**Kick-off: floor-standing six-axis handling robot with an external dress pack**

Plants that make engine and chassis parts load presses and machining cells with pieces too heavy for people. They need an arm that does this for two shifts a day, with the gripper's lines carried along it.

**Targets**
- 150 kg, centred 300 mm ahead of the tool flange; reach 2.2 m from the turning axis to the wrist centre.
- In short moves, 80°/s on the three main axes and 100°/s on the wrist axes.
- Base turn ±150°, forearm roll ±270°, wrist tilt ±115°.
- Gear play in the wrist moves the load's centre by 0.7 mm at most.
- At most 1,200 kg, for the customers' hoists. The base and its connectors fit a 1.2 × 1.0 m floor plate.
- Motors run from our existing 400 V drive cabinet; mean draw 2.7 kW.
- Coolant splash and dust, 5 to 45 °C: IP67 for motors, gears and electrical boxes.
- Tool flange to ISO 9409-1-160-11-M12.
- At the tool: 250 V at 5 A, 16 signals, a field bus and air at 10 bar. These lines are replaced without opening the robot, and the wrist is exchanged on site.
- Without power the arm holds its load, each joint can be freed on the spot, and positions are not lost.
- If control fails, the base turn, both arm joints and the wrist tilt meet a mechanical stop.

**Volume and cost:** 600 a year, at a works cost of at most €25,000 without the cabinet.

**Means:** we are an ordinary machinery builder. We and our suppliers can do sheet metal, welding, gear cutting, heat treatment, machining and grinding, plastics and rubber moulding, forgings, extrusions, all usual kinds of casting, electronics and painting.

**Design reasoning**

## What 150 kg asks of the joints

I put the shoulder 320 mm ahead of the turning axis, make the lower arm 975 mm long, and set the wrist centre 887 mm ahead of the elbow and 200 mm above it. Reach is 320 + 975 + √(887² + 200²) = 2,204 mm.

The flange lies 200 mm beyond the wrist centre, so the load hangs 500 mm out: 150 × 9.81 × 0.5 = 736 Nm, or about 760 Nm with the tool end. With the arm level, the payload puts 150 × 9.81 × 2.362 = 3,480 Nm on axis 2. The links add an estimated 4,100 Nm. The total is about 7,600 Nm. Tipping the forearm until its 200 mm offset points outwards too adds an estimated 100 Nm, which makes the hardest static case.

## A layout with a free middle

| Choice | Taken | Alternative, and why it loses |
|---|---|---|
| Axis 2 | 36 Nm motor, no balancer | A 24 Nm motor gives 24 × 261 × 0.85 = 5,300 Nm, so a balancing cylinder must supply 2,400 Nm. The larger motor weighs only 4.5 kg more and saves a cylinder and its pivots |
| Axis 1 | Hollow reducer, motor beside it | A motor on the axis blocks the cables' way up |
| Axis 4 | Hollow tube, own spur gears | A bought hollow reducer also works; I expect our own gears to cost less |
| Motors 5 and 6 | In the wrist | Motors at the elbow need nested shafts, which fill the tube that the cables use |
| Tool lines at the forearm | Through the tube | Outside, 600° of roll winds them round the arm |

The lower arm stands to the right of the shoulder, held on one side by the reducer's bearings. The forearm stays in the robot's middle plane, so with a straight wrist the payload acts only about 75 mm from the middle of those bearings.

## Six drives against their loads

| Axis | Static load, Nm | Motor × ratio × efficiency, Nm | Gearbox rating, Nm |
|---|---|---|---|
| 1 | none | 24 × 180.6 × 0.83 = 3,600 | 4,900 |
| 2 | 7,700 | 36 × 261 × 0.85 = 7,990; 7,900 used | 7,900 at 10 rpm, 7,000 at 15 rpm |
| 3 | 2,060 from payload, plus links | 24 × 201 × 0.85 = 4,100 | 4,400 |
| 4 | 760 | 9.5 × 89.9 × 0.94 = 800 | own gears |
| 5 | 760 | 5.7 × 192 × 0.84 = 920 | 300 × 3.2 = 960 |
| 6 | none, load centred | 5.7 × 93 × 0.85 = 450 | 600 |

Axes 1, 2, 3 and 6 use bought cycloidal reducers with their own main bearings. Axis 4's last mesh carries 760 / 0.1325 = 5,740 N: about 4.5 × 5,740 / (28 × 2.5) = 370 MPa at the tooth roots, of the 860 MPa or so that case-hardened steel bears. At the elbow, eighteen M12 on a 196 mm circle hold 18 × 68 kN × 0.12 × 0.098 m = 14.4 kNm by friction, against a 9.5 kNm peak.

The axis 4 tube runs in two taper roller bearings about 176 mm apart. The payload, 1.3 m ahead of the front one, loads the rear one with 150 × 9.81 × 1.3 / 0.176 = 10.9 kN, which is little for a 120 mm bore.

## Wrist play

Axis 4 has fixed centres. I allow 0.10, 0.06 and 0.04 mm of play from the motor on, because early play is divided by the later ratios. Together they make 1.7 arcmin, or 0.25 mm at 500 mm. This needs flanks ground after hardening, and countershafts picked by their tooth thickness to suit each housing.

On axis 5, an eccentric gearhead bush and an eccentric idler pin set both meshes to 0.03 mm. With the gearhead's 2 arcmin behind the 3.2:1 gears, that makes 2.8 arcmin, or 0.40 mm. With the wrist bent square the two add at right angles: √(0.25² + 0.40²) = 0.47 mm.

That is at 20 °C. At 45 °C the aluminium housing outgrows the steel gears over 255 mm of centre distances: 255 × 25 × 0.00001 × 2 tan 20° = 0.046 mm more play, or 0.24 mm at the load, and √(0.25² + 0.64²) = 0.69 mm. The bush locks in steps of 0.02 mm of play; half a step too loose adds 0.01 / 96 × 500 = 0.05 mm, and makes √(0.25² + 0.69²) = 0.73 mm. Motors 5 and 6 heat the wrist beyond the air around it, and every further 10 K adds about 0.1 mm to axis 5. The first 10 K make √(0.25² + 0.74²) = 0.78 mm.

Axis 5 can hardly be set closer: at 5 °C its mesh at the tilt wheel loses 160.5 × 15 × 0.00001 × 2 tan 20° = 0.018 of its 0.03 mm. Axis 4 can, because its iron housing grows with its gears. At 45 °C, with the bush set exactly, √(0.7² − 0.64²) = 0.28 mm is left for it. Meshes of 0.12, 0.10 and 0.06 mm would be easier to make, but they take 0.38 mm, and the load would move by 0.74 mm.

## Pieces at 600 a year

| Pieces | Material | Process and what it asks |
|---|---|---|
| Base, frame, lower arm, arm and tilt housings | Ductile iron | Sand-cast hollow, milled; core openings, 4 mm stock on faces |
| Arm tube | Ductile iron | Sand-cast, turned, ground |
| Wrist housing; gear, wrist and motor covers | Aluminium A356 | Sand-cast, milled or faced; the housing needs T6 |
| Gears and countershafts | 16MnCr5 | Turned, hobbed, case-hardened, ground |
| Trunnion, tool disc, sleeves, idler pin, bush | C45 | Turned |
| Stop pin and block | C45 | Turned; sawn and milled |
| Covers, panels, brackets | S235 sheet | Laser-cut, some bent |
| Gaskets | NBR; sponge under the base cover | Die-cut |
| Trunnion shim | 301 stainless | Laser-cut |
| Two circuit boards | FR4 | Etched, populated |

Welded links would need many curved walls and a stress relief each; patterns spread over 600 robots serve the cost aim better. The lower arm's 11 mm walls see about 40 MPa at its neck under the elbow's peak torque.

Every kilogram at the wrist centre costs axis 2 9.81 × 1.862 = 18 Nm, and it has only about 200 Nm to spare. The wrist housing is therefore aluminium; iron would weigh 2.6 times as much.

Four feet spread the base to about 820 mm. A 15,000 Nm shoulder peak over 615 mm between bolt groups pulls 24 kN, shared by four of the eight M24.

## Stops and brakes

A soft 46 mm pin under the frame meets a block on the base at 171.5°, just beyond the ±170° range. It bends at about 51 kN, before the castings suffer, and is then replaced. But if motor 1 still drives at its peak, only 51,000 × 0.263 − 11,000 = 2,400 Nm brakes the turn. The stretched payload alone brings ½ × 150 × (2.7 × 1.75)² = 1,670 J at 100°/s, and would run on 0.7 rad, or 180 mm, past a pin that stands out 138 mm. Polyurethane dampers stop axes 2 and 3 at 2° beyond their ranges and axis 5 at about 1°. Axes 4 and 6 have only controller limits.

Every motor has a brake. Motor 2's holds 42 × 261 = 10,960 Nm. Six guarded buttons free the brakes singly, with 24 V from the cabinet. A freed arm joint drops under its load, so the arm must hang from a hoist first. Without power, a 24 V, 7 Ah battery takes the cabinet's place at the base's brake socket. It comes with each robot, with a charger and a 5 A fuse, and its plug feeds only the buttons, so that no brake opens by itself. Six joints freed for five minutes each, at the full 5 A, take 5 × 0.5 = 2.5 Ah. A second battery, inside the frame, lets the measuring board go on counting the resolvers' turns.

## Cables that follow the joints

The robot's harness rises through a 92 mm sleeve in axis 1, climbs inside the lower arm and passes through the forearm tube. Free loops of 610 mm at the shoulder and 840 mm at the elbow take the swing; both lengths need a trial.

The dress pack follows the lower arm's right side in a 58 mm hose and parts at a connection plate under motor 3, so either half can be replaced alone.

## Assembly and service

1. Bolt gearbox 1 under the frame and lower both onto the base.
2. Fit the stop block, motor 1, the shoulder drive and the lower arm.
3. Build the arm housing with its preloaded tube on a bench, then bolt it on and fit motors 3 and 4.
4. Build the wrist on a bench and screw it to the tube from the front with sixteen M8. It comes off the same way, and axis 4 keeps its preload.
5. Slide in the countershafts as a meshed pair and close the gear cover.
6. Fill the oil; fit harness, boards, covers and dress pack; calibrate.

## Check against the brief

| Target | Verdict |
|---|---|
| Reach | Met: 2,204 mm |
| 150 kg | Motors and gears carry it at rest, axis 4 with only 5% to spare, to be tested; the tilting moment on the reducers' main bearings is to be confirmed. Moving, axis 2 carries it up to 34°/s, where its motor reaches its rated 1,500 rpm, but with only 3% to spare on estimated link weights: to be tested. Faster, and above all beyond about 68°/s, where reducer 2's rating falls below the level load: short moves only, to be tested |
| Two shifts a day | Life of gears, bearings and seals not shown: to be worked out from the buyer's work cycle |
| Speeds | 90°/s or more on main axes, 120°/s or more on the wrist; motor torque above rated speed, and heating, to be tested |
| Ranges | Met by the joints: ±170°, ±300°, ±130°; cable life at full roll to be tested |
| Play 0.7 mm | 0.47 mm calculated at 20 °C and 0.69 mm with the wrist at 45 °C; missed there with 0.73 mm if the bush locks half a step loose, and in a hall at 45 °C once the motors heat the wrist further, with 0.78 mm at 10 K more. Against that, axis 5's gears need an iron carrier. Its form is to be worked out, and axis 2 can bear only about 200 / 18 = 11 kg more at the wrist centre. How warm the wrist gets, and whether axis 4's gears stay free at 5 °C, is to be tested |
| 1,200 kg | 915 kg estimated; a sum by links comes near 1,060 kg. To be weighed |
| Floor plate | Met: about 1,040 × 820 mm |
| 400 V, 2.7 kW | Voltage met; whether the cabinet gives peaks of 36 A to motors 1 to 3 and 15 A to the others is to be confirmed; mean draw to be tested |
| IP67 | Seals provided; to be tested. The motor plugs and the board box's split grommet are not yet specified to IP67, and must be. Only insulated cables and the air hose run in the open drum, lower arm and wrist |
| Flange | Met: eleven M12 and a 12 mm pin hole on a 160 mm circle, 100 mm pilot |
| Tool lines | Lines provided for all supplies; whether one tool plug has contacts enough for the power and all 16 signals is to be confirmed. Replacement without opening the robot missed: the lower half ends inside the base's connection box, and the upper half passes behind the wrist's cable cover. We must ask the buyer whether connectors where the hoses leave frame and wrist suffice, with covers opened only for the lines inside |
| Wrist exchange | Met: sixteen M8 from the front, once its cables and the tool lines are drawn out |
| Holding, release, position | Holding met on axis 2; other brakes and the life of the measuring board's battery to be tested. Release without power met with the 24 V battery that comes with each robot: 7 Ah against 2.5 Ah needed |
| Stops | Provided on all four joints, but axis 1's fails against a motor at its peak: a stronger stop, or a limit switch that cuts the drive, is to be worked out before release. Full-speed impact to be tested |
| €25,000 | Not costed: to be summed from suppliers' prices before release. Served by no balancer, own axis 4 gears, sand castings and flat sheet parts |

Weak spots: axis 2 has 3% to spare and axis 4 has 5%. The wrist casting must go out for T6 before milling. Some cast edges need scraping by hand before paint. The model below has neither the iron carrier in the wrist, nor a stronger stop or a limit switch for axis 1, nor connectors where the tool lines' hoses leave frame and wrist: it cannot go into production without wrist play within 0.7 mm, a stop that holds axis 1 and tool lines that the buyer accepts.

design.py (build123d, millimetres) builds the pieces and their assembly, and ends with product, the parts list, where each made piece names the folder of its shop programs. Its other words: bodies: what moves as one, the first standing still; joins: how the copies of a body hold; joints: a tree, each at 0 in the pose drawn; couples: gears, screws, belts and cables; cables: drawn only; order: each copy with the way it comes from, and how far; show: about six seconds of the product at work; stands: false if it is held, hung or bolted down; mounted: what a wall, door or bench holds; carries: the load of its use; yearly: how many are made in a year; spec: the ratings, loads, sizes and flows of such a product; drives: what moves each axis; tools: tool points with their payload. Part 1 of 5:

FILE: design.py
"""Six-axis handling robot, 150 kg at 2.2 m, with an external dress pack."""
import math
from collections import namedtuple
from functools import cache

from build123d import *


# ---------------------------------------------------------------- kinds of feature
# A feature lies on a face that looks along "way", at "level" on that axis. A spot is its other two coordinates.
Facing = namedtuple("Facing", "name way level spot d inner height", defaults=(0, 5))
Flat = namedtuple("Flat", "name way level low high corner height", defaults=(31.5, 5))
Bore = namedtuple("Bore", "name way level spot d depth cored", defaults=(0,))
Mouth = namedtuple("Mouth", "name way level spot d")  # the lead-in at the far end of a bore, where an O-ring enters
BackFace = namedtuple("BackFace", "name way level spot d inner width")  # the far side of a flange, faced by a disc cutter
Slot = namedtuple("Slot", "name way level spot width length depth angle")
SpotFaces = namedtuple("SpotFaces", "name way level spots d height")
Drilled = namedtuple("Drilled", "name way level spots d depth")
Reamed = namedtuple("Reamed", "name way level spots d depth")
Tapped = namedtuple("Tapped", "name way level spots d depth fine", defaults=(0,))
Round = namedtuple("Round", "outside bore chamfer leads", defaults=((), 0.4, ()))  # steps (diameter, up to z), from z = 0
Lead = namedtuple("Lead", "d end drop")  # the cone by which a seal's lip climbs onto its track, DIN 3760
Eccentric = namedtuple("Eccentric", "d length inside", defaults=(False,))  # the first step or the bore of a round piece, ground off its axis
Teeth = namedtuple("Teeth", "module count start end backlash")  # backlash: this gear's half
Keyway = namedtuple("Keyway", "width top seat count", defaults=(1,))  # top and seat count from the shaft's axis
Sheet = namedtuple("Sheet", "t foot holes windows flange tapped", defaults=((), (), (), ()))  # the flange lies at x < 0
Motor = namedtuple("Motor", "side corner flange_d flange_t length pilot circle bolt shaft reach key end_screw cover stack")
Reducer = namedtuple("Reducer", "flange_d flange_t body spigot front carrier rear out bolts bolt taps tap motor gear_d gear_end dowel")
Ring = namedtuple("Ring", "bore outside width")
Shell = namedtuple("Shell", "window pitch flange hood")  # the lengths of a rectangular connector

WAYS = {"+X": (1, 0, 0), "-X": (-1, 0, 0), "+Y": (0, 1, 0), "-Y": (0, -1, 0), "+Z": (0, 0, 1), "-Z": (0, 0, -1)}
PITCH = {3: 0.5, 4: 0.7, 5: 0.8, 6: 1, 8: 1.25, 10: 1.5, 12: 1.75, 16: 2, 20: 2.5}
CLEAR = {3: 3.4, 4: 4.5, 5: 5.5, 6: 6.6, 8: 9, 10: 11, 12: 13.5, 16: 17.5}
CENTRE = (0, 0)
CUT = Mode.SUBTRACT


def polar(radius, angle, centre=CENTRE):
    return centre[0] + radius * math.cos(math.radians(angle)), centre[1] + radius * math.sin(math.radians(angle))


def heading(a, b):
    return math.degrees(math.atan2(b[1] - a[1], b[0] - a[0]))


def swung(spot, angle, centre=CENTRE):
    return polar(math.hypot(*spot[:2]), heading(CENTRE, spot) + angle, centre) + tuple(spot[2:])


def circle_of(d, count, start=0, centre=CENTRE, skip=()):
    return tuple(polar(d / 2, start + 360 * k / count, centre) for k in range(count) if k not in skip)


def both_sides(*spots):
    """The spots and their mirror images, in order round an outline."""
    return (*((u, -v, *r) for u, v, *r in spots), *spots[::-1])


def box(width, height, radius, centre=CENTRE):
    return tuple((centre[0] + u * width / 2, centre[1] + v * height / 2, radius) for u, v in ((-1, -1), (1, -1), (1, 1), (-1, 1)))


def centres(a, b):
    return a.module * (a.count + b.count) / 2


def apex(a, reach_a, b, reach_b):
    span = math.dist(a, b)
    return polar(reach_a, heading(a, b) + math.degrees(math.acos((reach_a**2 + span**2 - reach_b**2) / (2 * reach_a * span))), a)


# ---------------------------------------------------------------- axes
SHOULDER = (320, 680)  # axis 2: ahead of axis 1, above the floor
LOWER_ARM = 975
ELBOW_OFFSET = 200
FOREARM = 887
HAND = 200
RANGES = {1: (-170, 170), 2: (-65, 140), 3: (-180, 70), 4: (-300, 300), 5: (-130, 130), 6: (-360, 360)}
OVERRUN = 2  # degrees from the end of the range of axis 2 or 3 to its damper
STOCK = 4  # machining stock on castings
PLAY = 0.04  # off a spigot
TIGHT = 0.02  # on a shaft that is pressed in
BACKLASH = 0.1  # off each gear ahead of reducer 1
# The flanks of axes 4 and 5 are ground after hardening. Axis 4 has fixed centres, and the most play where the tool feels it least:
# 0.10, 0.06 and 0.04 mm a mesh make 1.7 arcmin. Both countershafts are picked by their tooth thickness to suit the housing.
BACKLASH_4, BACKLASH_5 = (0.05, 0.03, 0.02), 0.015  # off each gear, from the motor on
THROW = 0.2  # of the eccentrics by which the meshes of axis 5 are set; they are drawn at mid-travel
GASKET_SHEET, GASKET = 1.5, 1.2  # as cut, and as squeezed
SPONGE_SHEET, COVER_RING = 2, Ring(6.1, 12, GASKET)  # the base cover lies on soft closed-cell sponge, and on a ring at each screw
DOWEL_SLOT = (8, 10)  # width and length
TOOLING_D = 6.6  # holes by which a casting is held for machining
PLATE, THIN_PLATE, BEND_RADIUS = 4.76, 3.04, 5

# ---------------------------------------------------------------- bought drives
KEYS = {19: Keyway(6, 12.3, 6), 20: Keyway(6, 12.8, 6.5), 25: Keyway(8, 15.8, 8.5, 2), 26: Keyway(6, 16, 12, 6),
        32: Keyway(10, 19.3, 11)}  # DIN 6885 keys; 26 is the spline ISO 14 6 x 26 x 32
LARGE = Motor(180, 36, 232, 18, 235, 114.3, 200, 12, 32, 66, KEYS[32], 8, 45, 93)
LONG_STACK = LARGE._replace(stack=128)  # motor 2 lifts the arm without a balancer
MEDIUM = Motor(130, 26, 162, 12, 190, 110, 145, 8, 19, 40, KEYS[19], 6, 30, 66)
SMALL = MEDIUM._replace(length=140, stack=36)
PILOT_HEIGHT, SHAFT_SHOULDER = 7, 10
MOTOR_SEALS = {LARGE.side: Ring(40, 55, 7), MEDIUM.side: Ring(25, 40, 7)}  # DIN 3760, in the pilot; they keep the gear oil from the brake
MOTOR_LIP = 1.6  # by which their free lips are smaller than the shafts
FLUTES, FLUTE_PITCH, FLUTE_DEPTH, FLUTE_SPAN = 12, 8, 2, (-222, -40)  # between the cooling ribs of a large motor
REDUCER_2 = Reducer(420, 40, 364, 40, 95, 330, 30, 101, circle_of(392, 24, 7.5), 12,
                    circle_of(296, 18, skip=(1, 2, 7, 8)), 16, LONG_STACK, 46, 140, polar(148, 270))
REDUCER_3 = Reducer(320, 25, 272, 45, 38, 240, 45, 45, circle_of(296, 20, 9), 10, circle_of(196, 18, 10), 12, LARGE, 46, 140, polar(98, 0))
REDUCER_6 = Reducer(184, 18, 146, 8, 43, 124, 6, 49, circle_of(164, 12), 8, circle_of(72, 9), 10, SMALL, 30, 55, polar(53, 0))
BEARINGS = {"32926": Ring(130, 180, 32), "32924": Ring(120, 165, 29), "LL217849": Ring(88.9, 121.44, 15.08),
            "3208": Ring(40, 80, 30.2), "NJ205": Ring(25, 52, 15), "6005": Ring(25, 47, 12), "6004": Ring(20, 42, 12)}
SEALS = {"frame": Ring(100, 120, 12), "tube": Ring(210, 240, 15), "sleeve": Ring(85, 105, 10), "tilt": Ring(85, 100, 6),
         "trunnion": Ring(110, 130, 8)}
DAMPER_D, DAMPER_HEIGHT = 30, 20
PAD_D, PAD_HEIGHT = 20, 5  # dampers of axis 5
HOSE_D, CLAMP_HEIGHT, CLAMP_WIDTH, CLAMP_PITCH, SADDLE_HEIGHT, SADDLE_STUD = 58, 46, 32, 44, 38, 14


def slip(d):
    """The milled hole that a large spigot slides into"""
    return round(d + (0.08 if d < 250 else 0.12), 2)


def snug(bearing):
    """The seat that grips a bearing's outer ring"""
    d = BEARINGS[bearing].outside
    return d - (0.025 if d < 130 else 0.05)


def o_ring_bore(seat, cord):
    return round(seat - 1.55 * cord)


def zero_hole(axis, way, level, spot, depth=12):
    """One of the two holes, a link each, that the calibration gauge joins when the axis stands at zero"""
    return Reamed(f"zero of axis {axis}", way, level, (spot,), 8, depth)


def dowel_slot(name, way, level, spot, depth, centre=CENTRE):
    """It points at the pilot's axis: the pilot centres the piece, and the dowel only fixes its angle"""
    return Slot(name, way, level, swung(spot, 0, centre), *DOWEL_SLOT, depth, heading(CENTRE, spot))


def off_centre(spot):
    return spot[0], spot[1] + THROW


def motor_bolts(motor, centre=CENTRE):
    return circle_of(motor.circle, 4, 45, centre)


def bolt_channel(motor):
    """The diameter of the flutes along a motor in which a key reaches its bolts."""
    return 1.5 * motor.bolt + 4


def cover_screws(motor):
    return circle_of(motor.side - 16, 4)


def motor_seat(motor, way, level, spot, wall, thread):
    return [Bore("motor pilot", way, level, spot, slip(motor.pilot), wall, motor.pilot - 2 * STOCK),
            Tapped("motor screws", way, level, motor_bolts(motor, spot), motor.bolt, thread)]


# ---------------------------------------------------------------- base
DRUM_D, DRUM_AT, DECK, SKIRT = 690, (-20, 0), 160, 6
FOOT_ANGLES, FOOT_REACH, FOOT_HALF, FOOT_T, RIB, POCKET_BACK = (45, 135, 225, 315), 500, 116, 28, 24, 305
BOX_REAR, BOX_HALF, BOX_TOP = -580, 305, 190
BOX = both_sides((BOX_REAR, BOX_HALF, 16), (-448, BOX_HALF, 16), (-352, 196, 30))
BOX_SCREWS = both_sides((-569, 110), (-566, 291), (-456, 293), (-363, 110))
PANEL_AT = {"robot": (-126, 100), "process": (126, 100)}
PANEL_FACE, PANEL_SCREWS = BOX_REAR - 7, both_sides((-80, 68), (0, 68), (80, 68)) + circle_of(160, 2)
PANEL_WINDOW = (144, 112, 12)
FLOOR_BOLTS = tuple(swung((435, side), angle) for angle in FOOT_ANGLES for side in (-55, 55))  # M24
BASE_TOOLING = [Drilled("tooling", "+Z", FOOT_T, tuple(polar(350, angle) for angle in FOOT_ANGLES), TOOLING_D, 34),
                Drilled("tooling", "+Z", DECK + STOCK, circle_of(380, 4, 45), TOOLING_D, 22)]
HUB_BOLTS = circle_of(536, 24, 7.5, skip=(0, 23))
HUB_FLANGE_D, HUB_FLANGE_T, HUB_SPIGOT, HUB_BOLT_SEAT = 574, 18, 200, 12
STOP_AT, STOP_SCREWS, STOP_SLOT = -290, ((-13, 0), (-36, 0)), 20
STOP_SEAT, STOP_PAD_WIDTH = 172, 112  # the floor of the slot, and the width over its cheeks
BOX_BOSSES, EARTH_AT, LUG_LENGTH = 32, (-480, -252), 22
# The cables leave the box through its front wall, in split rubber seals that four bolts swell against them and the hole.
TRANSITS = {"Harness": (-118, BOX_BOSSES + SADDLE_HEIGHT), "Process": (112, BOX_BOSSES + SADDLE_HEIGHT)}
TRANSIT_D, TRANSIT_FACE, TRANSIT_LENGTH = 75, -378, 36
# diameter and spot of each cable: motors 1 to 6, link, brakes, their supply, earth; power and signals, field bus, air
TRANSIT_HOLES = {"Harness": ((14, (-20, -2)), (14, (-4, -19)), (14, (-1, 0)), (9, (15, 0)), (9, (7, 14)), (9, (-8, 14)),
                             (6, (22, 14)), (6, (24, -12)), (6, (28, 2)), (4, (12, -11))),
                 "Process": ((14, (9, -7)), (10, (-10, -6)), (14, (0, 11)))}
BOX_SADDLE = (-420, TRANSITS["Process"][0])
EARTH_SEAT = BOX_BOSSES - 2  # left bare
BOX_THREADS = [Tapped("saddle", "+Z", BOX_BOSSES, (BOX_SADDLE,), 8, 16), Tapped("earth", "+Z", EARTH_SEAT, (EARTH_AT,), 6, 12)]  # blind, as all in the box
ZERO_1, ZERO_2, ZERO_3, ZERO_4, ZERO_5 = (268, -130), (0, 221), (0, -190), (158, 0), (88, 0)  # from each axis
BASE_ZERO = [zero_hole(1, "+Z", DECK - 2, ZERO_1)]
BASE_CUTS = [
    *[Facing("sole", "-Z", 0, polar(410, angle), 330) for angle in FOOT_ANGLES],
    Facing("gearbox seat", "+Z", DECK, CENTRE, 580, 180),
    Flat("box rim", "+Z", BOX_TOP - GASKET, (-600, -325), (-348, 32)),
    Flat("box rim", "+Z", BOX_TOP - GASKET, (-600, -32), (-348, 325)),
    Flat("stop block slot", "+Z", STOP_SEAT, (-349, -16), (-278, 16), 9.525, STOP_SLOT + 1),
    Bore("gearbox spigot", "+Z", DECK, CENTRE, slip(HUB_SPIGOT), 20, HUB_SPIGOT - 2 * STOCK),
    SpotFaces("floor bolt seats", "+Z", FOOT_T - 2, FLOOR_BOLTS, 46, 4),
    SpotFaces("earth seat", "+Z", EARTH_SEAT, (EARTH_AT,), 46, 3),
    Drilled("floor bolts", "-Z", 0, FLOOR_BOLTS, 25, 30),
    Reamed("locating sleeves", "-Z", 0, (polar(455, 45), polar(455, 315)), 25, 32),
    Tapped("gearbox bolts", "+Z", DECK, HUB_BOLTS, 16, 27),
    Tapped("cover screws", "+Z", BOX_TOP, BOX_SCREWS, 6, 12),
    Tapped("stop screws", "+Z", STOP_SEAT, tuple((STOP_AT + x, y) for x, y in STOP_SCREWS), 12, 26),
    Flat("panel face", "-X", PANEL_FACE + GASKET, (-240, 0), (240, 200)),
    Tapped("panel screws", "-X", PANEL_FACE, tuple((y + u, z + v) for y, z in PANEL_AT.values() for u, v in PANEL_SCREWS), 6, 13)]
STOP_BLOCK = (98, 31.75, 44.45)
STOP_HEEL = DECK + HUB_FLANGE_T + 1 - STOP_SEAT  # the heel stands in the slot, and the nose reaches over the hub's flange
STOP_BLOCK_CUTS = [Drilled("screws", "+Z", STOP_BLOCK[2], STOP_SCREWS, CLEAR[12], 47), Flat("nose", "-Z", STOP_HEEL, (0, -40), (70, 40), 20, STOP_HEEL)]

# ---------------------------------------------------------------- axis 1 and frame
CASE_FLANGE, FRAME_SOLE, CASE_SPIGOT, CASE_BOLTS = 288, 320, 400, circle_of(440, 24, 7.5)
FRAME_D, FRAME_TOP, CENTRE_GEAR_AT = 510, 400, 334
PINION_1_TEETH, CENTRE_TEETH = Teeth(3, 20, 30, 58, BACKLASH), Teeth(3, 84, 0, 24, BACKLASH)
PINION_1 = Round(((50, 30), (66, 58)), ((32, 58),))
CENTRE_GEAR = Round(((258, 24),), ((120, 12), (216, 24)))
CENTRE_SCREWS = circle_of(146, 6)
CENTRE_GEAR_CUTS = [Drilled("screws", "+Z", 12, CENTRE_SCREWS, CLEAR[8], 13)]
SLEEVE_1, SLEEVE_1_AT = Round(((108, 4), (100.09, 44), (100, 256)), ((92, 256),), 1), 148
MOTOR_1_AT = polar(centres(PINION_1_TEETH, CENTRE_TEETH), 200)
# The stop pin lies beyond the controller's limit. It is left soft so that it bends before the frame breaks, and is renewed after a hit.
STOP_PIN, STOP_PIN_AT, STOP_PIN_SEAT = Round(((46 - PLAY, 178), (16.5, 183), (20, 208)), (), 1.5), (263, 0), 373
STOP_SOCKET = Bore("stop pin socket", "-Z", 333, STOP_PIN_AT, 46, 40)  # takes the blow off the pin's thread
STOP_PIN_FLATS = (41, 20)  # across, high
SHOULDER_D, SHOULDER_FACE, MOTOR_2_SEAT = 464, -30, 95
COLUMN_WALL, GEARBOX_2_RELIEF = 17, 432
FRONT_PRINT, REAR_PRINT = box(44, 52, 8, (10, 428)), (60, (20, 442))  # the window and the round hole that carry the column's core
BOARD_BOX, BOARD_FLOOR, BOARD_FACE = (65, 443), 122, 190
BOARD_COVER_PITCH = 50.5
BOARD_COVER_SCREWS = both_sides(*((k * BOARD_COVER_PITCH, 51) for k in range(-2, 3))) + circle_of(4 * BOARD_COVER_PITCH, 2)
MEASURING_BOARD, MEASURING_HOLES, MEASURING_AT = (124, 72), both_sides((-57, 31), (57, 31)), (40, BOARD_BOX[1])
BRAKE_BOARD, BRAKE_HOLES, BUTTONS = (160, 44), ((-74, 0), (74, 0)), tuple((22 * k - 55, 0) for k in range(6))
# sockets of resolvers 1 to 6, of the link and of the battery; of the brake cable
MEASURING_SOCKETS, BRAKE_SOCKET = ((-38, 18), (12, 18), (-38, 29), (-13, 18), (-13, 29), (12, 29), (-52, 4), (52, 4)), (-35, -14)
BRAKE_SUPPLY = (0, 13)
BUTTON_GROOVE, BUTTON_CORD = Ring(12, 16, 1.15), 1.5  # an O-ring under each button's head seals it to the cover
BOARD_T, SHORT_SPACER, STUD_SPACER, SPACER_STUD, BUTTON_PINS = 1.6, 15, 8, 8, 5.08
BATTERY_AT, BATTERY_PITCH, GROMMET_AT, GROMMET_SEAT = (131, BOARD_BOX[1]), 48, (30, 151), BOARD_BOX[1] + 57
GROMMET_HOLES = ((-12, -8), (12, -8), (-13, 1), (-4.5, -14), (4.5, -14), (13, 1), (0, -4), (5, 15), (-5, 15))
BATTERY_SEAT = BOARD_FLOOR - 2
BOARD_THREADS = Tapped("measuring board", "+Y", BATTERY_SEAT, tuple(swung(s, 0, MEASURING_AT) for s in MEASURING_HOLES), 3, SPACER_STUD + 1)
FRAME_ZERO = [zero_hole(1, "+Z", 389, ZERO_1, 52), zero_hole(2, "-Y", SHOULDER_FACE + 2, swung(ZERO_2, 0, SHOULDER))]
DRAIN_1_ANGLE, DRAIN_1 = -10, Tapped("drain", "+X", 207, ((0, 216),), 12, 12, 1.5)  # in the case of gearbox 1
FRAME_SADDLE = Tapped("saddle", "-Y", -201, ((45, 450),), 8, 16)
DISC_THREAD = Tapped("accessory", "+Z", 362, ((6, -237),), 8, 14)
FORK_SCREWS = ((151, 668), (134, 526))
POST_FACE, POST_SCREWS = 5, ((-272, 365), (-294, 365))
OIL_1, OIL_2 = ((10, -120),), (polar(142, 90, SHOULDER), polar(142, -50, SHOULDER))
FRAME_TOOLING = [Drilled("tooling", "-Z", 335, tuple(polar(248.5, angle) for angle in (100, 150, 225, 255)), TOOLING_D, 28)]
FRAME_CUTS = [
    Facing("sole", "-Z", FRAME_SOLE, CENTRE, 530, 380),
    Bore("gearbox 1 spigot", "-Z", FRAME_SOLE, CENTRE, slip(CASE_SPIGOT), 9, CASE_SPIGOT - 2 * STOCK),
    Tapped("gearbox 1 bolts", "-Z", FRAME_SOLE, CASE_BOLTS, 12, 26),
    Bore("stop pin recess", "-Z", FRAME_SOLE, STOP_PIN_AT, 56, STOP_SOCKET.level - FRAME_SOLE),
    STOP_SOCKET,
    Tapped("stop pin", "-Z", STOP_PIN_SEAT, (STOP_PIN_AT,), 20, 34),
    Flat("motor 1 seat", "+Z", FRAME_TOP, (-280, -185), (-20, 80)),
    Facing("seal boss", "+Z", FRAME_TOP, CENTRE, 160, 100),
    *motor_seat(LARGE, "+Z", FRAME_TOP, MOTOR_1_AT, 14, 22),
    Bore("seal", "+Z", FRAME_TOP, CENTRE, SEALS["frame"].outside, SEALS["frame"].width, 108),
    SpotFaces("oil plug seat", "+Z", 384, OIL_1, 22, 4),
    Tapped("oil plug", "+Z", 384, OIL_1, 12, 24, 1.5),
    SpotFaces("grommet seat", "+Z", GROMMET_SEAT, (GROMMET_AT,), 50, 4),
    SpotFaces("grommet", "+Z", GROMMET_SEAT - 16, (GROMMET_AT,), 44, 17),
    Facing("gearbox 2 seat", "-Y", SHOULDER_FACE, SHOULDER, 430, 350),
    Bore("gearbox 2 spigot", "-Y", SHOULDER_FACE, SHOULDER, slip(REDUCER_2.body), REDUCER_2.spigot + 1, REDUCER_2.body - 2 * STOCK),
    Tapped("gearbox 2 bolts", "-Y", SHOULDER_FACE, tuple(swung(s, 0, SHOULDER) for s in REDUCER_2.bolts), 12, 24),
    Facing("motor 2 seat", "+Y", MOTOR_2_SEAT, SHOULDER, 330, 100),
    *motor_seat(LARGE, "+Y", MOTOR_2_SEAT, SHOULDER, 14, 22),
    Tapped("oil plugs", "+Y", MOTOR_2_SEAT, OIL_2, 12, 14, 1.5),
    Drilled("oil ways", "+Y", MOTOR_2_SEAT, OIL_2, 10.5, 75),
    SpotFaces("fork bracket seats", "+Y", MOTOR_2_SEAT, FORK_SCREWS, 40, 5),
    Tapped("fork bracket", "+Y", MOTOR_2_SEAT, FORK_SCREWS, 8, 18),
    FRAME_SADDLE,
    Flat("post seat", "+Y", POST_FACE, (-330, 325), (-257, 405), 20),
    Tapped("post", "+Y", POST_FACE, POST_SCREWS, 8, 18),
    Flat("board cover face", "+Y", BOARD_FACE - GASKET, (-70, 380), (200, 516)),
    Tapped("board cover", "+Y", BOARD_FACE, tuple(swung(s, 0, BOARD_BOX) for s in BOARD_COVER_SCREWS), 6, 12),
    Flat("battery seat", "+Y", BATTERY_SEAT, (108, 403), (154, 483), 20, 3),
    SpotFaces("board seats", "+Y", BATTERY_SEAT, BOARD_THREADS.spots, 12, 3),
    Tapped("battery", "+Y", BATTERY_SEAT, circle_of(BATTERY_PITCH, 2, 90, BATTERY_AT), 6, 10)]

# ---------------------------------------------------------------- lower arm, about axis 2
HUB_FACE, HUB_D, HUB_T = SHOULDER_FACE - REDUCER_2.out, 358, 24
ELBOW_FACE, MOTOR_3_SEAT = -245, -105
HEAD_FACE, HEAD_T, HEAD = ELBOW_FACE - REDUCER_3.out, 32, (0, LOWER_ARM)
RECESS = 4  # each carrier's pilot
ARM_WALL = 11
ARM_INLET, ARM_OUTLET = (90, (-232, -28)), box(84, 150, 36, (0, 660))  # of the harness
LIP_RADIUS = 3  # round both
# height, half width, inner face, outer face, outer corner radius
ARM_ROWS = ((20, 156, -150, -303, 58), (150, 153, -151, -305, 55), (280, 144, -157, -311, 50), (400, 132, -179, -318, 44),
            (520, 119, -207, -326, 38), (650, 103, -227, -334, 32), (770, 93, -233, -338, 28), (900, 90, -235, -338, 26))
DAMPERS_2, DAMPER_2_SEAT = (-180, 224), 151
DAMPERS_3, DAMPER_3_SEAT = (-257, 800), 96
LOW_CLAMP, LOW_CLAMP_SEAT, LOW_CLAMP_SCREWS = (-40, 215), -325, ((42, 275), (42, 105), (-52, 280))
HIGH_CLAMP, HIGH_CLAMP_SEAT, HIGH_CLAMP_SCREWS = (-58, 696), -345, ((30, 659), (-50, 652))
HUB_ACCESS = tuple(s for s in REDUCER_2.taps if s[1] > 20)
HEAD_BOLTS = tuple(swung(s, 0, HEAD) for s in REDUCER_3.taps)
ACCESS_SEAT, ACCESS_D = -302, 28
ARM_SADDLE = Tapped("saddle", "+Y", -307, ((0, 612),), 8, 16)
HUB_SADDLE, HUB_SADDLE_TURN = Tapped("saddle", "-Z", -129, ((0, -239),), 8, 16), Rot(0, 40, 0)  # just ahead of the inlet
ARM_EARTH = Tapped("earth", "+Y", -312, ((0, 695),), 6, 12)  # its seat is left bare
ARM_ZERO = [zero_hole(2, "+Y", -143, ZERO_2), zero_hole(3, "+Y", -233, swung(ZERO_3, 0, HEAD))]
EYE_AT, EYE_SEAT = (-246, 498), 128
NECK_PAD, NECK_PAD_FACE = box(76, 24, 4, (0, 820)), -344
ARM_TOOLING = [*(Drilled("tooling", way, level, circle_of(190, 4), TOOLING_D, 25) for way, level in (("+Y", HUB_FACE - 5), ("-Y", -307))),
               Drilled("tooling", "+Y", HEAD_FACE - 28, circle_of(90, 4, 0, HEAD), TOOLING_D, 20)]
LOWER_ARM_CUTS = [
    Facing("hub rim", "+Y", HUB_FACE + RECESS, CENTRE, HUB_D + 14, 310),
    Facing("hub face", "+Y", HUB_FACE, CENTRE, REDUCER_2.carrier - 4, 240),
    Bore("carrier 2 pilot", "+Y", HUB_FACE + RECESS, CENTRE, slip(REDUCER_2.carrier), RECESS, REDUCER_2.carrier - 4),
    Facing("head rim", "+Y", HEAD_FACE + RECESS, HEAD, 330, 220),
    Facing("head face", "+Y", HEAD_FACE, HEAD, REDUCER_3.carrier - 4, 140),
    Bore("carrier 3 pilot", "+Y", HEAD_FACE + RECESS, HEAD, slip(REDUCER_3.carrier), RECESS, REDUCER_3.carrier - 4),
    SpotFaces("cap seats", "-Y", ACCESS_SEAT, HUB_ACCESS, 36, 8),
    SpotFaces("inner bolt seats", "-Y", HUB_FACE - HUB_T, HUB_ACCESS, ACCESS_D, 150),
    SpotFaces("outer bolt seats", "-Y", HUB_FACE - HUB_T, tuple(s for s in REDUCER_2.taps if s not in HUB_ACCESS), ACCESS_D, 6),
    Drilled("hub bolts", "+Y", HUB_FACE, REDUCER_2.taps, CLEAR[16], HUB_T + 1),
    SpotFaces("head bolt seats", "-Y", HEAD_FACE - HEAD_T, HEAD_BOLTS, 20, 24),
    Drilled("head bolts", "+Y", HEAD_FACE, HEAD_BOLTS, CLEAR[12], HEAD_T + 1),
    dowel_slot("hub dowel slot", "+Y", HUB_FACE, REDUCER_2.dowel, 11),
    dowel_slot("head dowel slot", "+Y", HEAD_FACE, REDUCER_3.dowel, 11, HEAD),
    SpotFaces("earth seat", *ARM_EARTH[1:4], 30, 3),
    SpotFaces("lower clamp seats", "-Y", LOW_CLAMP_SEAT, LOW_CLAMP_SCREWS, 36, 5),
    Tapped("lower clamp plate", "-Y", LOW_CLAMP_SEAT, LOW_CLAMP_SCREWS, 8, 18),
    SpotFaces("upper clamp seats", "-Y", HIGH_CLAMP_SEAT, HIGH_CLAMP_SCREWS, 36, 5),
    Tapped("upper clamp plate", "-Y", HIGH_CLAMP_SEAT, HIGH_CLAMP_SCREWS, 8, 18),
    *[Tapped("damper", way, side * seat, (spot,), 8, 13)
      for way, side in (("+X", 1), ("-X", -1)) for spot, seat in ((DAMPERS_2, DAMPER_2_SEAT), (DAMPERS_3, DAMPER_3_SEAT))],
    Tapped("lifting eye", "+X", EYE_SEAT, (EYE_AT,), 12, 30)]

# ---------------------------------------------------------------- arm housing and axis 4, about axis 4 above axis 3
ELBOW, ELBOW_D = (0, -ELBOW_OFFSET), 340
HOUSING_REAR, HOUSING_FRONT, CHAMBER_FLOOR, MOTOR_4_SEAT, MOTOR_4_AT = -165, 170, -106, -143, (226, -35)
REAR_BEARING_AT, FRONT_BEARING_AT, TUBE_SEAL_AT, TUBE_AT = -107, 68, 124, -141
REAR_CORE, NOSE_CORE = 154, SEALS["tube"].outside - 2 * STOCK
PINION_4_TEETH, FIRST_WHEEL_TEETH = Teeth(1.5, 24, 14, 32, BACKLASH_4[0]), Teeth(1.5, 84, 0, 16, BACKLASH_4[0])
FIRST_SHAFT_TEETH, SECOND_WHEEL_TEETH = Teeth(2, 17, 14, 38, BACKLASH_4[1]), Teeth(2, 70, 2, 24, BACKLASH_4[1])
SECOND_SHAFT_TEETH, TUBE_WHEEL_TEETH = Teeth(2.5, 17, 93, 125, BACKLASH_4[2]), Teeth(2.5, 106, 14, 42, BACKLASH_4[2])
SECOND_AT = polar(centres(SECOND_SHAFT_TEETH, TUBE_WHEEL_TEETH), 28)
FIRST_AT = apex(SECOND_AT, centres(FIRST_SHAFT_TEETH, SECOND_WHEEL_TEETH), MOTOR_4_AT, centres(PINION_4_TEETH, FIRST_WHEEL_TEETH))
SHAFTS_AT, COVER_BOSSES, COVER_BACK = -234, -222, -240
FLOAT, SPRING_T, SPRING_GAP, SPRING_PRESS = 0.01, 0.4, 2, 0.2  # FLOAT is a close sliding fit; with it the countershafts' ball bearings slide against wave springs
ABUTMENTS = {"First": Ring(20.1, 27, 1), "Second": Ring(25.1, 32, 1)}  # between a wheel's hub and its bearing
PINION_4 = Round(((30, 14), (39, 32)), ((19, 32),))
FIRST_SHAFT = Round(((20.01, 12), (26, 14), (38, 38), (26, 50), (20.012, 82)))
FIRST_WHEEL = Round(((129, 16), (38, 19)), ((20, 19),))
SECOND_SHAFT = Round(((25.012, 42), (32, 93), (47.5, 125), (31, 129), (25.015, 144)))
SECOND_WHEEL = Round(((44, 2), (144, 24), (44, 29)), ((25, 29),))
ROLLER_TRACK, ROLLER_RIBS, RIB_WIDTH = 31.5, (34.7, 43.8), 3  # NJ205: inner raceway; ribs of the inner and the outer ring
TUBE_SPIGOT, TUBE_WHEEL_WEB = 117, 12
TUBE_WHEEL = Round(((190, 14), (270, 42)), ((86, TUBE_WHEEL_WEB), (TUBE_SPIGOT, 18), (162, 42)))
TUBE_WHEEL_SCREWS, TUBE_WHEEL_DOWEL = circle_of(101, 18, skip=(0,)), circle_of(101, 1)
TUBE_WHEEL_CUTS = [Drilled("screws", "-Z", 0, TUBE_WHEEL_SCREWS, CLEAR[8], TUBE_WHEEL_WEB + 1),
                   dowel_slot("dowel slot", "-Z", 0, *TUBE_WHEEL_DOWEL, TUBE_WHEEL_WEB + 0.5),
                   Drilled("lightening holes", "-Z", 14, circle_of(220, 18, 10), 20, 29)]
TUBE_THREAD, LOCK_NUT = (120, 2), Ring(120, 155, 26)  # the nut has 2 mm of travel for the preload
TUBE_FACE = 288
# the wheel's spigot, thread, relief, rear cone, waist, front cone, its shoulder, seal track, the wrist's spigot
ARM_TUBE = Round(((TUBE_SPIGOT - FLOAT, 8), (TUBE_THREAD[0], 32), (117, 36), (120 + TIGHT, 63), (120 - PLAY / 2, 195), (130 + TIGHT, 241), (148, 251),
                  (SEALS["tube"].bore, TUBE_FACE), (120 - PLAY, 294)), ((85, 38), (80, 294)), 0.5, (Lead(SEALS["tube"].bore, "+Z", 3.5),))
# The wrist is an exchange unit: it is screwed to the tube from outside, and comes off with axis 4 shut and preloaded.
NECK_FACE, NECK_FLANGE_D, NECK_FLANGE, NECK_WASHER = TUBE_AT + TUBE_FACE, 208, 29, Ring(8.4, 16, 1.6)
NECK_SCREWS, NECK_DOWEL = circle_of(186, 16, 11.25), circle_of(186, 1)
TUBE_CUTS = [Tapped("neck screws", "+Z", TUBE_FACE, NECK_SCREWS, 8, 22), Reamed("neck dowel", "+Z", TUBE_FACE, NECK_DOWEL, 8, 10),
             Tapped("wheel screws", "-Z", 0, TUBE_WHEEL_SCREWS, 8, 21), Reamed("wheel dowel", "-Z", 0, TUBE_WHEEL_DOWEL, 8, 10)]
KEY_SEATS = {"first": (20, 59.5, 18), "second": (25, 27, 28)}  # shaft, middle, length
SLEEVE_4, SLEEVE_4_AT = Round(((85, 103), (85.09, 141)), ((79, 141),), 1), -244
GEAR_CASE = ((*CENTRE, 186), (*MOTOR_4_AT, 92), (*FIRST_AT, 90), (*SECOND_AT, 106))
LAND = 10  # to the middle of the joint, where the cover lies metal to metal on anaerobic flange sealant
# each screw, and the way in which its niche opens
GEAR_COVER_NICHES = (*((polar(GEAR_CASE[0][2] - LAND, angle), angle) for angle in range(90, 271, 36)), ((129, -146), -75),
                     *((polar(GEAR_CASE[k][2] - LAND, angle, GEAR_CASE[k]), angle) for k, angle in ((1, -75), (1, -5), (2, 35), (3, 75))))
GEAR_COVER_SCREWS = tuple(spot for spot, _ in GEAR_COVER_NICHES)
# One dowel fixes the cover beside the countershafts. The other stands in a slot that points at the first, so the aluminium is free to grow.
COVER_DOWEL = (10, 30)
GEAR_COVER_DOWELS = tuple(polar(GEAR_CASE[k][2] - LAND, angle, GEAR_CASE[k]) for k, angle in ((3, 62), (1, -40)))
ELBOW_CLAMP_SEAT, ELBOW_CLAMP_SCREWS = -144, ((150, 40), (150, -5))
PLATE_SCREWS = ((-128, -320), (-100, -320))
OIL_3, OIL_4 = ((62, -304), (116, -165)), ((0, 140), (0, -140))
TOP_SADDLE, TOP_SADDLE_SEAT = (-88, 140), 112
COVER_SADDLE = Tapped("saddle", "-X", COVER_BACK - 2, ((-62, -118),), 8, 16)
HOUSING_ZERO = [zero_hole(3, "-Y", -226, swung(ZERO_3, 0, ELBOW), 24), zero_hole(4, "-Z", -133, ZERO_4, 20)]
LOAD_RAIL = Tapped("load rail", "+Z", 178, ((-65, -60), (-65, 60), (-65, 140)), 12, 18)
LOAD_BOSS = Tapped("load boss", "-Y", -117, ((-21, 124),), 8, 9)
LUG_ROOT, LUG_TIP, LUG_RADIUS = 53, -25, 3  # the ends of each stop face, from its damper's middle; its flat covers the whole damper
WEB_RIBS = {-64: ((-226, 162), (-190, 155), (-125, 128)), -110: ((-226, 194), (-190, 181), (-125, 137))}  # by height: y and x along each
REAR_TOOLING = tuple(polar(175, angle) for angle in (140, 150, 172))
ELBOW_TOOLING = tuple(polar(148, angle, ELBOW) for angle in (0, 180, 198, 342))
HOUSING_TOOLING = [Drilled("tooling", "-X", HOUSING_REAR - STOCK, (polar(100, 45, SECOND_AT), (181, -133), polar(80, 20, FIRST_AT)), TOOLING_D, 32),
                   Drilled("tooling", "-X", HOUSING_REAR - STOCK, REAR_TOOLING, TOOLING_D, 56),
                   *(Drilled("tooling", way, level, ELBOW_TOOLING, TOOLING_D, 76) for way, level in (("-Y", ELBOW_FACE - STOCK), ("+Y", MOTOR_3_SEAT + STOCK)))]
MOTOR_4_THREADS = [Tapped("motor 4 screws", "+X", MOTOR_4_SEAT, motor_bolts(MEDIUM, MOTOR_4_AT), 8, 15)]  # blind: oil lies behind them
HOUSING_CUTS = [
    Flat("cover face", "-X", HOUSING_REAR, (-190, -190), (60, 200)),
    Flat("cover face", "-X", HOUSING_REAR, (-20, -190), (335, 200)),
    Bore("rear bearing", "-X", CHAMBER_FLOOR, CENTRE, snug("32924"), REAR_BEARING_AT + BEARINGS["32924"].width - CHAMBER_FLOOR, REAR_CORE),
    Bore("first shaft bearing", "-X", HOUSING_REAR, FIRST_AT, BEARINGS["6004"].outside + FLOAT, 13),
    SpotFaces("first shaft relief", "-X", HOUSING_REAR + 14, (FIRST_AT,), 34, 15),
    Bore("second shaft bearing", "-X", CHAMBER_FLOOR, SECOND_AT, snug("NJ205"), BEARINGS["NJ205"].width + 1),
    SpotFaces("second shaft relief", "-X", CHAMBER_FLOOR + 17, (SECOND_AT,), 44, 18),
    Bore("motor 4 pilot", "-X", HOUSING_REAR, MOTOR_4_AT, slip(MEDIUM.pilot), 27, MEDIUM.pilot - 2 * STOCK),
    Mouth("motor 4 pilot", "-X", MOTOR_4_SEAT, MOTOR_4_AT, slip(MEDIUM.pilot)),
    Tapped("cover screws", "-X", HOUSING_REAR, GEAR_COVER_SCREWS, 8, 17),
    Reamed("dowels", "-X", HOUSING_REAR, GEAR_COVER_DOWELS, COVER_DOWEL[0], 14),
    Facing("front face", "+X", HOUSING_FRONT, CENTRE, 300, 210),
    Flat("motor 4 seat", "+X", MOTOR_4_SEAT, (158, -103), (294, 33)),
    Bore("seal", "+X", HOUSING_FRONT, CENTRE, SEALS["tube"].outside, HOUSING_FRONT - TUBE_SEAL_AT, NOSE_CORE),
    Bore("flange relief", "+X", TUBE_SEAL_AT, CENTRE, 218, TUBE_SEAL_AT - FRONT_BEARING_AT - BEARINGS["32926"].width, 166),
    Bore("front bearing", "+X", FRONT_BEARING_AT + BEARINGS["32926"].width, CENTRE, snug("32926"), BEARINGS["32926"].width, 166),
    Tapped("saddle", "+X", TOP_SADDLE_SEAT, (TOP_SADDLE,), 8, 16),
    Facing("gearbox 3 seat", "-Y", ELBOW_FACE, ELBOW, 326, 260),
    Bore("gearbox 3 spigot", "-Y", ELBOW_FACE, ELBOW, slip(REDUCER_3.body), REDUCER_3.spigot + 1, REDUCER_3.body - 2 * STOCK),
    Tapped("gearbox 3 bolts", "-Y", ELBOW_FACE, tuple(swung(s, 0, ELBOW) for s in REDUCER_3.bolts), 10, 23),
    SpotFaces("clamp bracket seats", "-Y", ELBOW_CLAMP_SEAT, ELBOW_CLAMP_SCREWS, 34, 5),
    Tapped("clamp bracket", "-Y", ELBOW_CLAMP_SEAT, ELBOW_CLAMP_SCREWS, 8, 18),
    Flat("motor 3 seat", "+Y", MOTOR_3_SEAT, (-93, -293), (93, -107)),
    *motor_seat(LARGE, "+Y", MOTOR_3_SEAT, ELBOW, 14, 22),
    Flat("connection plate seat", "+Y", MOTOR_3_SEAT, (-175, -360), (88, -285), 20),
    Tapped("connection plate", "+Y", MOTOR_3_SEAT, PLATE_SCREWS, 8, 18),
    SpotFaces("oil plug seat", "+Y", MOTOR_3_SEAT, OIL_3[1:], 22, STOCK + 1),
    Tapped("oil plug", "+Y", MOTOR_3_SEAT, OIL_3, 12, 14, 1.5),
    Drilled("oil way", "+Y", MOTOR_3_SEAT, OIL_3, 10.5, 92),
    LOAD_RAIL]
GEAR_COVER_HOLES = [Drilled("screws", "+X", HOUSING_REAR + STOCK, GEAR_COVER_SCREWS, CLEAR[8], 63)]
GEAR_COVER_CUTS = [
    Flat("joint face", "+X", HOUSING_REAR, (-200, -200), (100, 200)),
    Flat("joint face", "+X", HOUSING_REAR, (20, -200), (335, 200)),
    *[Bore("bearing", "+X", COVER_BOSSES - 1, spot, BEARINGS[name].outside + FLOAT, BEARINGS[name].width - 1 + SPRING_GAP)
      for spot, name in ((FIRST_AT, "6004"), (SECOND_AT, "6005"))],
    Reamed("dowel", "+X", HOUSING_REAR, GEAR_COVER_DOWELS[:1], COVER_DOWEL[0], 17),
    Slot("dowel slot", "+X", HOUSING_REAR, GEAR_COVER_DOWELS[1], COVER_DOWEL[0], 12, 17, heading(*GEAR_COVER_DOWELS)),
    SpotFaces("screw seats", "-X", HOUSING_REAR - 56, GEAR_COVER_SCREWS, 15, 3),
    Bore("seal", "-X", COVER_BACK - 2, CENTRE, SEALS["sleeve"].outside, 11, 92),
    SpotFaces("plug and saddle seats", "-X", COVER_BACK - 2, OIL_4 + COVER_SADDLE.spots, 28, 4),
    COVER_SADDLE,
    Tapped("oil plugs", "-X", COVER_BACK - 2, OIL_4, 12, 16, 1.5)]

# ---------------------------------------------------------------- wrist, about the wrist centre
NECK = NECK_FACE - FOREARM
CHEEK_R, CHEEK_IN, CHEEK_FLOOR, CHEEK_OUT, COVER_OUT = 120, 96, 116, 145, 175
CHEEK = ((0, 0, CHEEK_R), (-300, 0, CHEEK_R), (-470, 38, 60), (-470, -38, 60), (-300, 0, CHEEK_R))
WRIST_ROWS = ((-610, 84, 84, 82), (-570, 103, 88, 76), (-530, 126, 94, 66), (-470, 138, 104, 58), (-390, 140, 116, 52),
              (-300, 140, 125, 48), (-200, 140, 126, 48), (-110, 140, 126, 48))  # x, half width, half height, corner radius
WRIST_ROOM = ((-604, 66, 66, 64), (-570, 88, 76, 64), (-535, 103, 81, 54), (-470, 103, 92, 44), (-390, 103, 105, 38), (-300, 103, 114, 34),
              (-232, 103, 113, 34), (-226, 103, 64, 30), (-205, 103, 44, 24), (-188, 103, 40, 24))  # leaves a wall of 11 mm
WRIST_WINDOW, NECK_BORE = both_sides((-502, 70, 26), (-235, 72, 20), (-196, 36, 20)), 112  # drive 5 and the cables go in here
OIL_RIB = -355
OIL_5 = {(-110, -52): COVER_OUT - 2, (-104, -84): COVER_OUT - 8}  # spot and seat of the level plug and of the drain
THROAT = 100  # from the tool's axis at either end of its tilt
# The dampers meet gearbox 6 a good degree beyond the range; this relief keeps the tool disc clear even when they are squeezed flat.
DISC_RELIEF = ((-200, 53, 10), (-216, 68, 10), (-216, 140))
WRIST_COVER_SCREWS = both_sides(polar(112, 22), polar(112, 68), (-90, 112), (-200, 112), (-310, 111), (-480, 87))
PINION_5_TEETH, IDLER_TEETH = Teeth(3, 20, 0, 32, BACKLASH_5), Teeth(3, 43, 3, 34, BACKLASH_5)
TILT_WHEEL_TEETH = Teeth(3, 64, 33, 64, BACKLASH_5)
IDLER_AT = (-centres(IDLER_TEETH, TILT_WHEEL_TEETH), 0)
GEARHEAD_AT = (IDLER_AT[0] - centres(PINION_5_TEETH, IDLER_TEETH), 0)
GEARHEAD_D, GEARHEAD_SCREWS, GEARHEAD_PILOT, GEARHEAD_SEAT = 112, circle_of(96, 8, 22.5), 62, -109
MOTOR_5_SEAT, MOTOR_5_AT = GEARHEAD_AT[0] - 70, (-30, 0)
TILT_D, TILT_SIDE, TRUNNION_SEAT, TILT_BEARING_AT, GEARS_5_AT = 184, 93, 88, 104, 121
TILT_BEARING = BEARINGS["LL217849"]
CUP_BORE, CUP_WIDTH, CUP_ANGLE, CONE_RIBS = 110, 11.1, 12, (99, 104)  # the cup's raceway from its small end; the cone's front and back rib
CUP_SEAT, CUP_BOSS = TILT_BEARING.outside - 0.08, 150  # the aluminium grips its cups up to 85 C
CUP_MOUTHS, BOSS_FACES = {-1: 119, 1: 122}, {-1: 119, 1: 130}  # right and left
TRUNNION_PILOT, SHIM = 80, 0.46  # the shim is chosen at assembly, and sets the preload of the tilt bearings
PINION_5 = Round(((66, 32),), ((26, 32),))
# The bush is turned in mesh, with the gearhead's screws slack, by a pin spanner in the notches of its collar, which stands out round the pinion.
# A shoulder screw in a notch then locks it; its two holes lie two and a half notches apart, which makes steps of 0.02 mm of play.
BUSH_D, BUSH_SEAT, BUSH_SHANK, BUSH_CORD, BUSH_GROOVE = 72, -114, 17, 2.5, (9, 12.5)
LOCK_SCREW = (6, 9, 8, 5.1)  # DIN 923: thread, its length, shoulder, its height
GEARHEAD_BUSH = Round(((BUSH_D - FLOAT, BUSH_GROOVE[0]), (o_ring_bore(BUSH_D, BUSH_CORD), BUSH_GROOVE[1]), (BUSH_D - FLOAT, BUSH_SHANK), (80, 22)),
                      ((GEARHEAD_PILOT - 0.5, 22),), 0.6)
GEARHEAD_ECCENTRIC, NOTCH_CIRCLE = Eccentric(GEARHEAD_PILOT, 22, inside=True), 83
BUSH_CUTS = [SpotFaces("notches", "+Z", BUSH_SHANK - 1, circle_of(NOTCH_CIRCLE, 20), 8.2, 7)]
BUSH_LOCKS = tuple(polar(NOTCH_CIRCLE / 2, angle, off_centre(GEARHEAD_AT)) for angle in (180, 135))
CIRCLIP, IDLER_LIP = Ring(80, 83.5, 2.5), 3  # DIN 472: bore, groove, thickness; the idler's bearing lies between the two
IDLER = Round(((92, IDLER_LIP), (135, 34), (96, 41.5)), ((73, IDLER_LIP), (snug("3208"), 33.2), (CIRCLIP.outside, 35.85), (snug("3208"), 41.5)), 0.3)
IDLER_PIN, IDLER_PIN_AT = Round(((44.5, 11), (43, 14), (70, 19), (49, 21), (40.01, 51.2)), ((CLEAR[16], 51.2),), 0.8), 100
IDLER_ECCENTRIC, IDLER_WASHER, IDLER_BOLT = Eccentric(44 - FLOAT, 11), Ring(17, 49, 4), (16, 90)
IDLER_PIN_CUTS = [Drilled("pin spanner", "+Z", IDLER_PIN.outside[-1][1], circle_of(29, 2), 4, 6)]
TILT_HUB = ((TRUNNION_PILOT - 0.02, 6), (SEALS["tilt"].bore, 16), (TILT_BEARING.bore + 0.03, 16 + TILT_BEARING.width), (98, 33))  # pilot, seal track, cone seat, shoulder
TILT_LEAD = Lead(SEALS["tilt"].bore, "-Z", 2.3)
END_CAP = Ring(0, 85, 10)  # keeps the oil from the wheel's screws
TILT_WHEEL = Round((*TILT_HUB, (198, 64)), ((20, 40), (END_CAP.outside, 64)), 0.4, (TILT_LEAD,))
TRUNNION = Round((*TILT_HUB, (SEALS["trunnion"].bore, 43)), ((44, 43),), 1, (TILT_LEAD, Lead(SEALS["trunnion"].bore, "+Z", 2.6)))
WHEEL_SCREWS, TRUNNION_SCREWS, WHEEL_DOWEL = circle_of(62, 8), circle_of(62, 8, skip=(2, 6)), (polar(18, 22.5),)
TILT_WHEEL_CUTS = [Drilled("screws", "-Z", 0, WHEEL_SCREWS, CLEAR[12], 41), dowel_slot("dowel slot", "-Z", 0, *WHEEL_DOWEL, 11),
                   Drilled("lightening holes", "-Z", 33, circle_of(136, 12), 25, 32)]
TRUNNION_CUTS = [Drilled("screws", "+Z", 43, TRUNNION_SCREWS, CLEAR[10], 44)]
WRIST_SADDLE, WRIST_SADDLE_SEAT = Tapped("saddle", "-Z", -84, ((-615, -22),), 8, 36), -52
WRIST_ZERO = [zero_hole(4, "-Z", -NECK_FLANGE_D / 2, (ZERO_4[0] - FOREARM, 0), 10), zero_hole(5, "+Y", CHEEK_FLOOR, ZERO_5, 22)]
WRIST_TOOLING = [Drilled("tooling", "-Y", -CHEEK_FLOOR, both_sides((-480, 35), (-385, 50)), TOOLING_D, 15)]

WRIST_CUTS = [
    Bore("trunnion seal", "+Y", BOSS_FACES[1], CENTRE, SEALS["trunnion"].outside, SEALS["trunnion"].width, 92),
    *[cut for way, side in (("+Y", 1), ("-Y", -1))
      for cut in (Flat("cover face", way, side * (CHEEK_OUT - GASKET), (-545, -135), (135, 135)),
                  Facing("bearing boss", way, side * BOSS_FACES[side], CENTRE, CUP_BOSS + 8, 88),
                  Bore("tilt bearing", way, side * CUP_MOUTHS[side], CENTRE, CUP_SEAT, CUP_MOUTHS[side] - TILT_BEARING_AT, 92),
                  Bore("tilt seal", way, side * TILT_BEARING_AT, CENTRE, SEALS["tilt"].outside, 9, 92),
                  Tapped("cover screws", way, side * CHEEK_OUT, WRIST_COVER_SCREWS, 6, 15))],
    Facing("gearhead seat", "+Y", -CHEEK_IN, GEARHEAD_AT, GEARHEAD_D + 4),
    Facing("bush seat", "-Y", BUSH_SEAT, GEARHEAD_AT, 100, 0, 3),
    Bore("gearhead bush", "-Y", BUSH_SEAT, off_centre(GEARHEAD_AT), BUSH_D, 23, GEARHEAD_PILOT),
    Tapped("bush screw", "-Y", BUSH_SEAT, BUSH_LOCKS, LOCK_SCREW[0], 11),
    SpotFaces("gearhead screw seats", "-Y", GEARHEAD_SEAT, tuple(swung(s, 0, GEARHEAD_AT) for s in GEARHEAD_SCREWS), 15, 8),
    Drilled("gearhead screws", "-Y", GEARHEAD_SEAT, tuple(swung(s, 0, GEARHEAD_AT) for s in GEARHEAD_SCREWS), CLEAR[8], 18),
    Facing("idler seat", "-Y", -114, IDLER_AT, 100, 0, 3),
    Bore("idler pin", "-Y", -114, off_centre(IDLER_AT), IDLER_ECCENTRIC.d + FLOAT, IDLER_PIN.outside[1][1] + 1),
    Tapped("idler screw", "-Y", -99, (off_centre(IDLER_AT),), IDLER_BOLT[0], 38),
    Facing("neck face", "-X", NECK, CENTRE, NECK_FLANGE_D + 8, 100),
    BackFace("neck screw seats", "-X", NECK + NECK_FLANGE, CENTRE, NECK_FLANGE_D + 8, 169, 6),
    Bore("tube spigot", "-X", NECK, CENTRE, slip(120), 7, NECK_BORE),
    Drilled("neck screws", "-X", NECK, NECK_SCREWS, CLEAR[8], NECK_FLANGE + 1),
    Reamed("dowel", "-X", NECK, NECK_DOWEL, 8, 11)]
MOTOR_6_SEAT, TILT_FRONT, TILT_ROOM = 95, 125, box(138, 138, 32)
CABLE_WAY = 26  # its width, from the trunnion's bore up to the plug of motor 6
OIL_6, OIL_6_SEAT = ((109, 21),), 86  # above and below
TILT_ZERO = [zero_hole(5, "+Y", TILT_D / 2, ZERO_5), zero_hole(6, "-Z", -TILT_D / 2, (70, 0))]
TILT_CUTS = [
    Facing("gearbox 6 seat", "+X", TILT_FRONT, CENTRE, 196, 96),
    Bore("gearbox 6 spigot", "+X", TILT_FRONT, CENTRE, slip(REDUCER_6.body), REDUCER_6.spigot + 0.5, 102),
    Bore("motor pilot", "+X", TILT_FRONT - REDUCER_6.spigot - 0.5, CENTRE, slip(SMALL.pilot), 27, 102),
    Mouth("motor pilot", "+X", MOTOR_6_SEAT, CENTRE, slip(SMALL.pilot)),
    Tapped("gearbox 6 bolts", "+X", TILT_FRONT, REDUCER_6.bolts, 8, 19),
    Flat("motor seat", "-X", MOTOR_6_SEAT, (-68, -68), (68, 68)),
    Tapped("motor screws", "-X", MOTOR_6_SEAT, motor_bolts(SMALL), 8, 15),
    *[cut for way, side, seat, screws, thread in (("+Y", 1, TRUNNION_SEAT - SHIM, TRUNNION_SCREWS, 10), ("-Y", -1, TRUNNION_SEAT, WHEEL_SCREWS, 12))
      for cut in (Facing("side face", way, side * TILT_SIDE, CENTRE, 116),
                  Bore("trunnion pilot", way, side * TILT_SIDE, CENTRE, TRUNNION_PILOT, TILT_SIDE - seat),
                  Tapped("trunnion screws", way, side * seat, screws, thread, 23))],
    *[cut for way, side in (("+Z", 1), ("-Z", -1))
      for cut in (SpotFaces("oil plug seat", way, side * OIL_6_SEAT, OIL_6, 19, 6),
                  Tapped("oil plug", way, side * OIL_6_SEAT, OIL_6, 12, 13, 1.5),
                  Drilled("oil way", way, side * OIL_6_SEAT, OIL_6, 10.5, 40))],
    Reamed("dowel", "-Y", -TRUNNION_SEAT, WHEEL_DOWEL, 8, 10)]
TOOL_DISC = Round(((140, 8), (200, 30)), ((124, RECESS), (30, 12), (92, 22), (100, 30)), 1)  # ISO 9409-1-160-11-M12
TOOL_DISC_CUTS = [Tapped("tool screws", "+Z", 30, circle_of(160, 12, 90, skip=(0,)), 12, 26), Reamed("tool pin", "+Z", 30, (polar(80, 90),), 12, 15),
                  Drilled("carrier screws", "+Z", 12, REDUCER_6.taps, CLEAR[10], 9), dowel_slot("dowel slot", "-Z", RECESS, REDUCER_6.dowel, 10),
                  zero_hole(6, "-Y", -100, (0, 19), 7)]
GUARD_SEAT, GUARD_SCREWS, OUTLET_AT, WRIST_CLAMP = 185, both_sides((-500, 56), (-335, 56)), (-440, 0), (-228, 12)
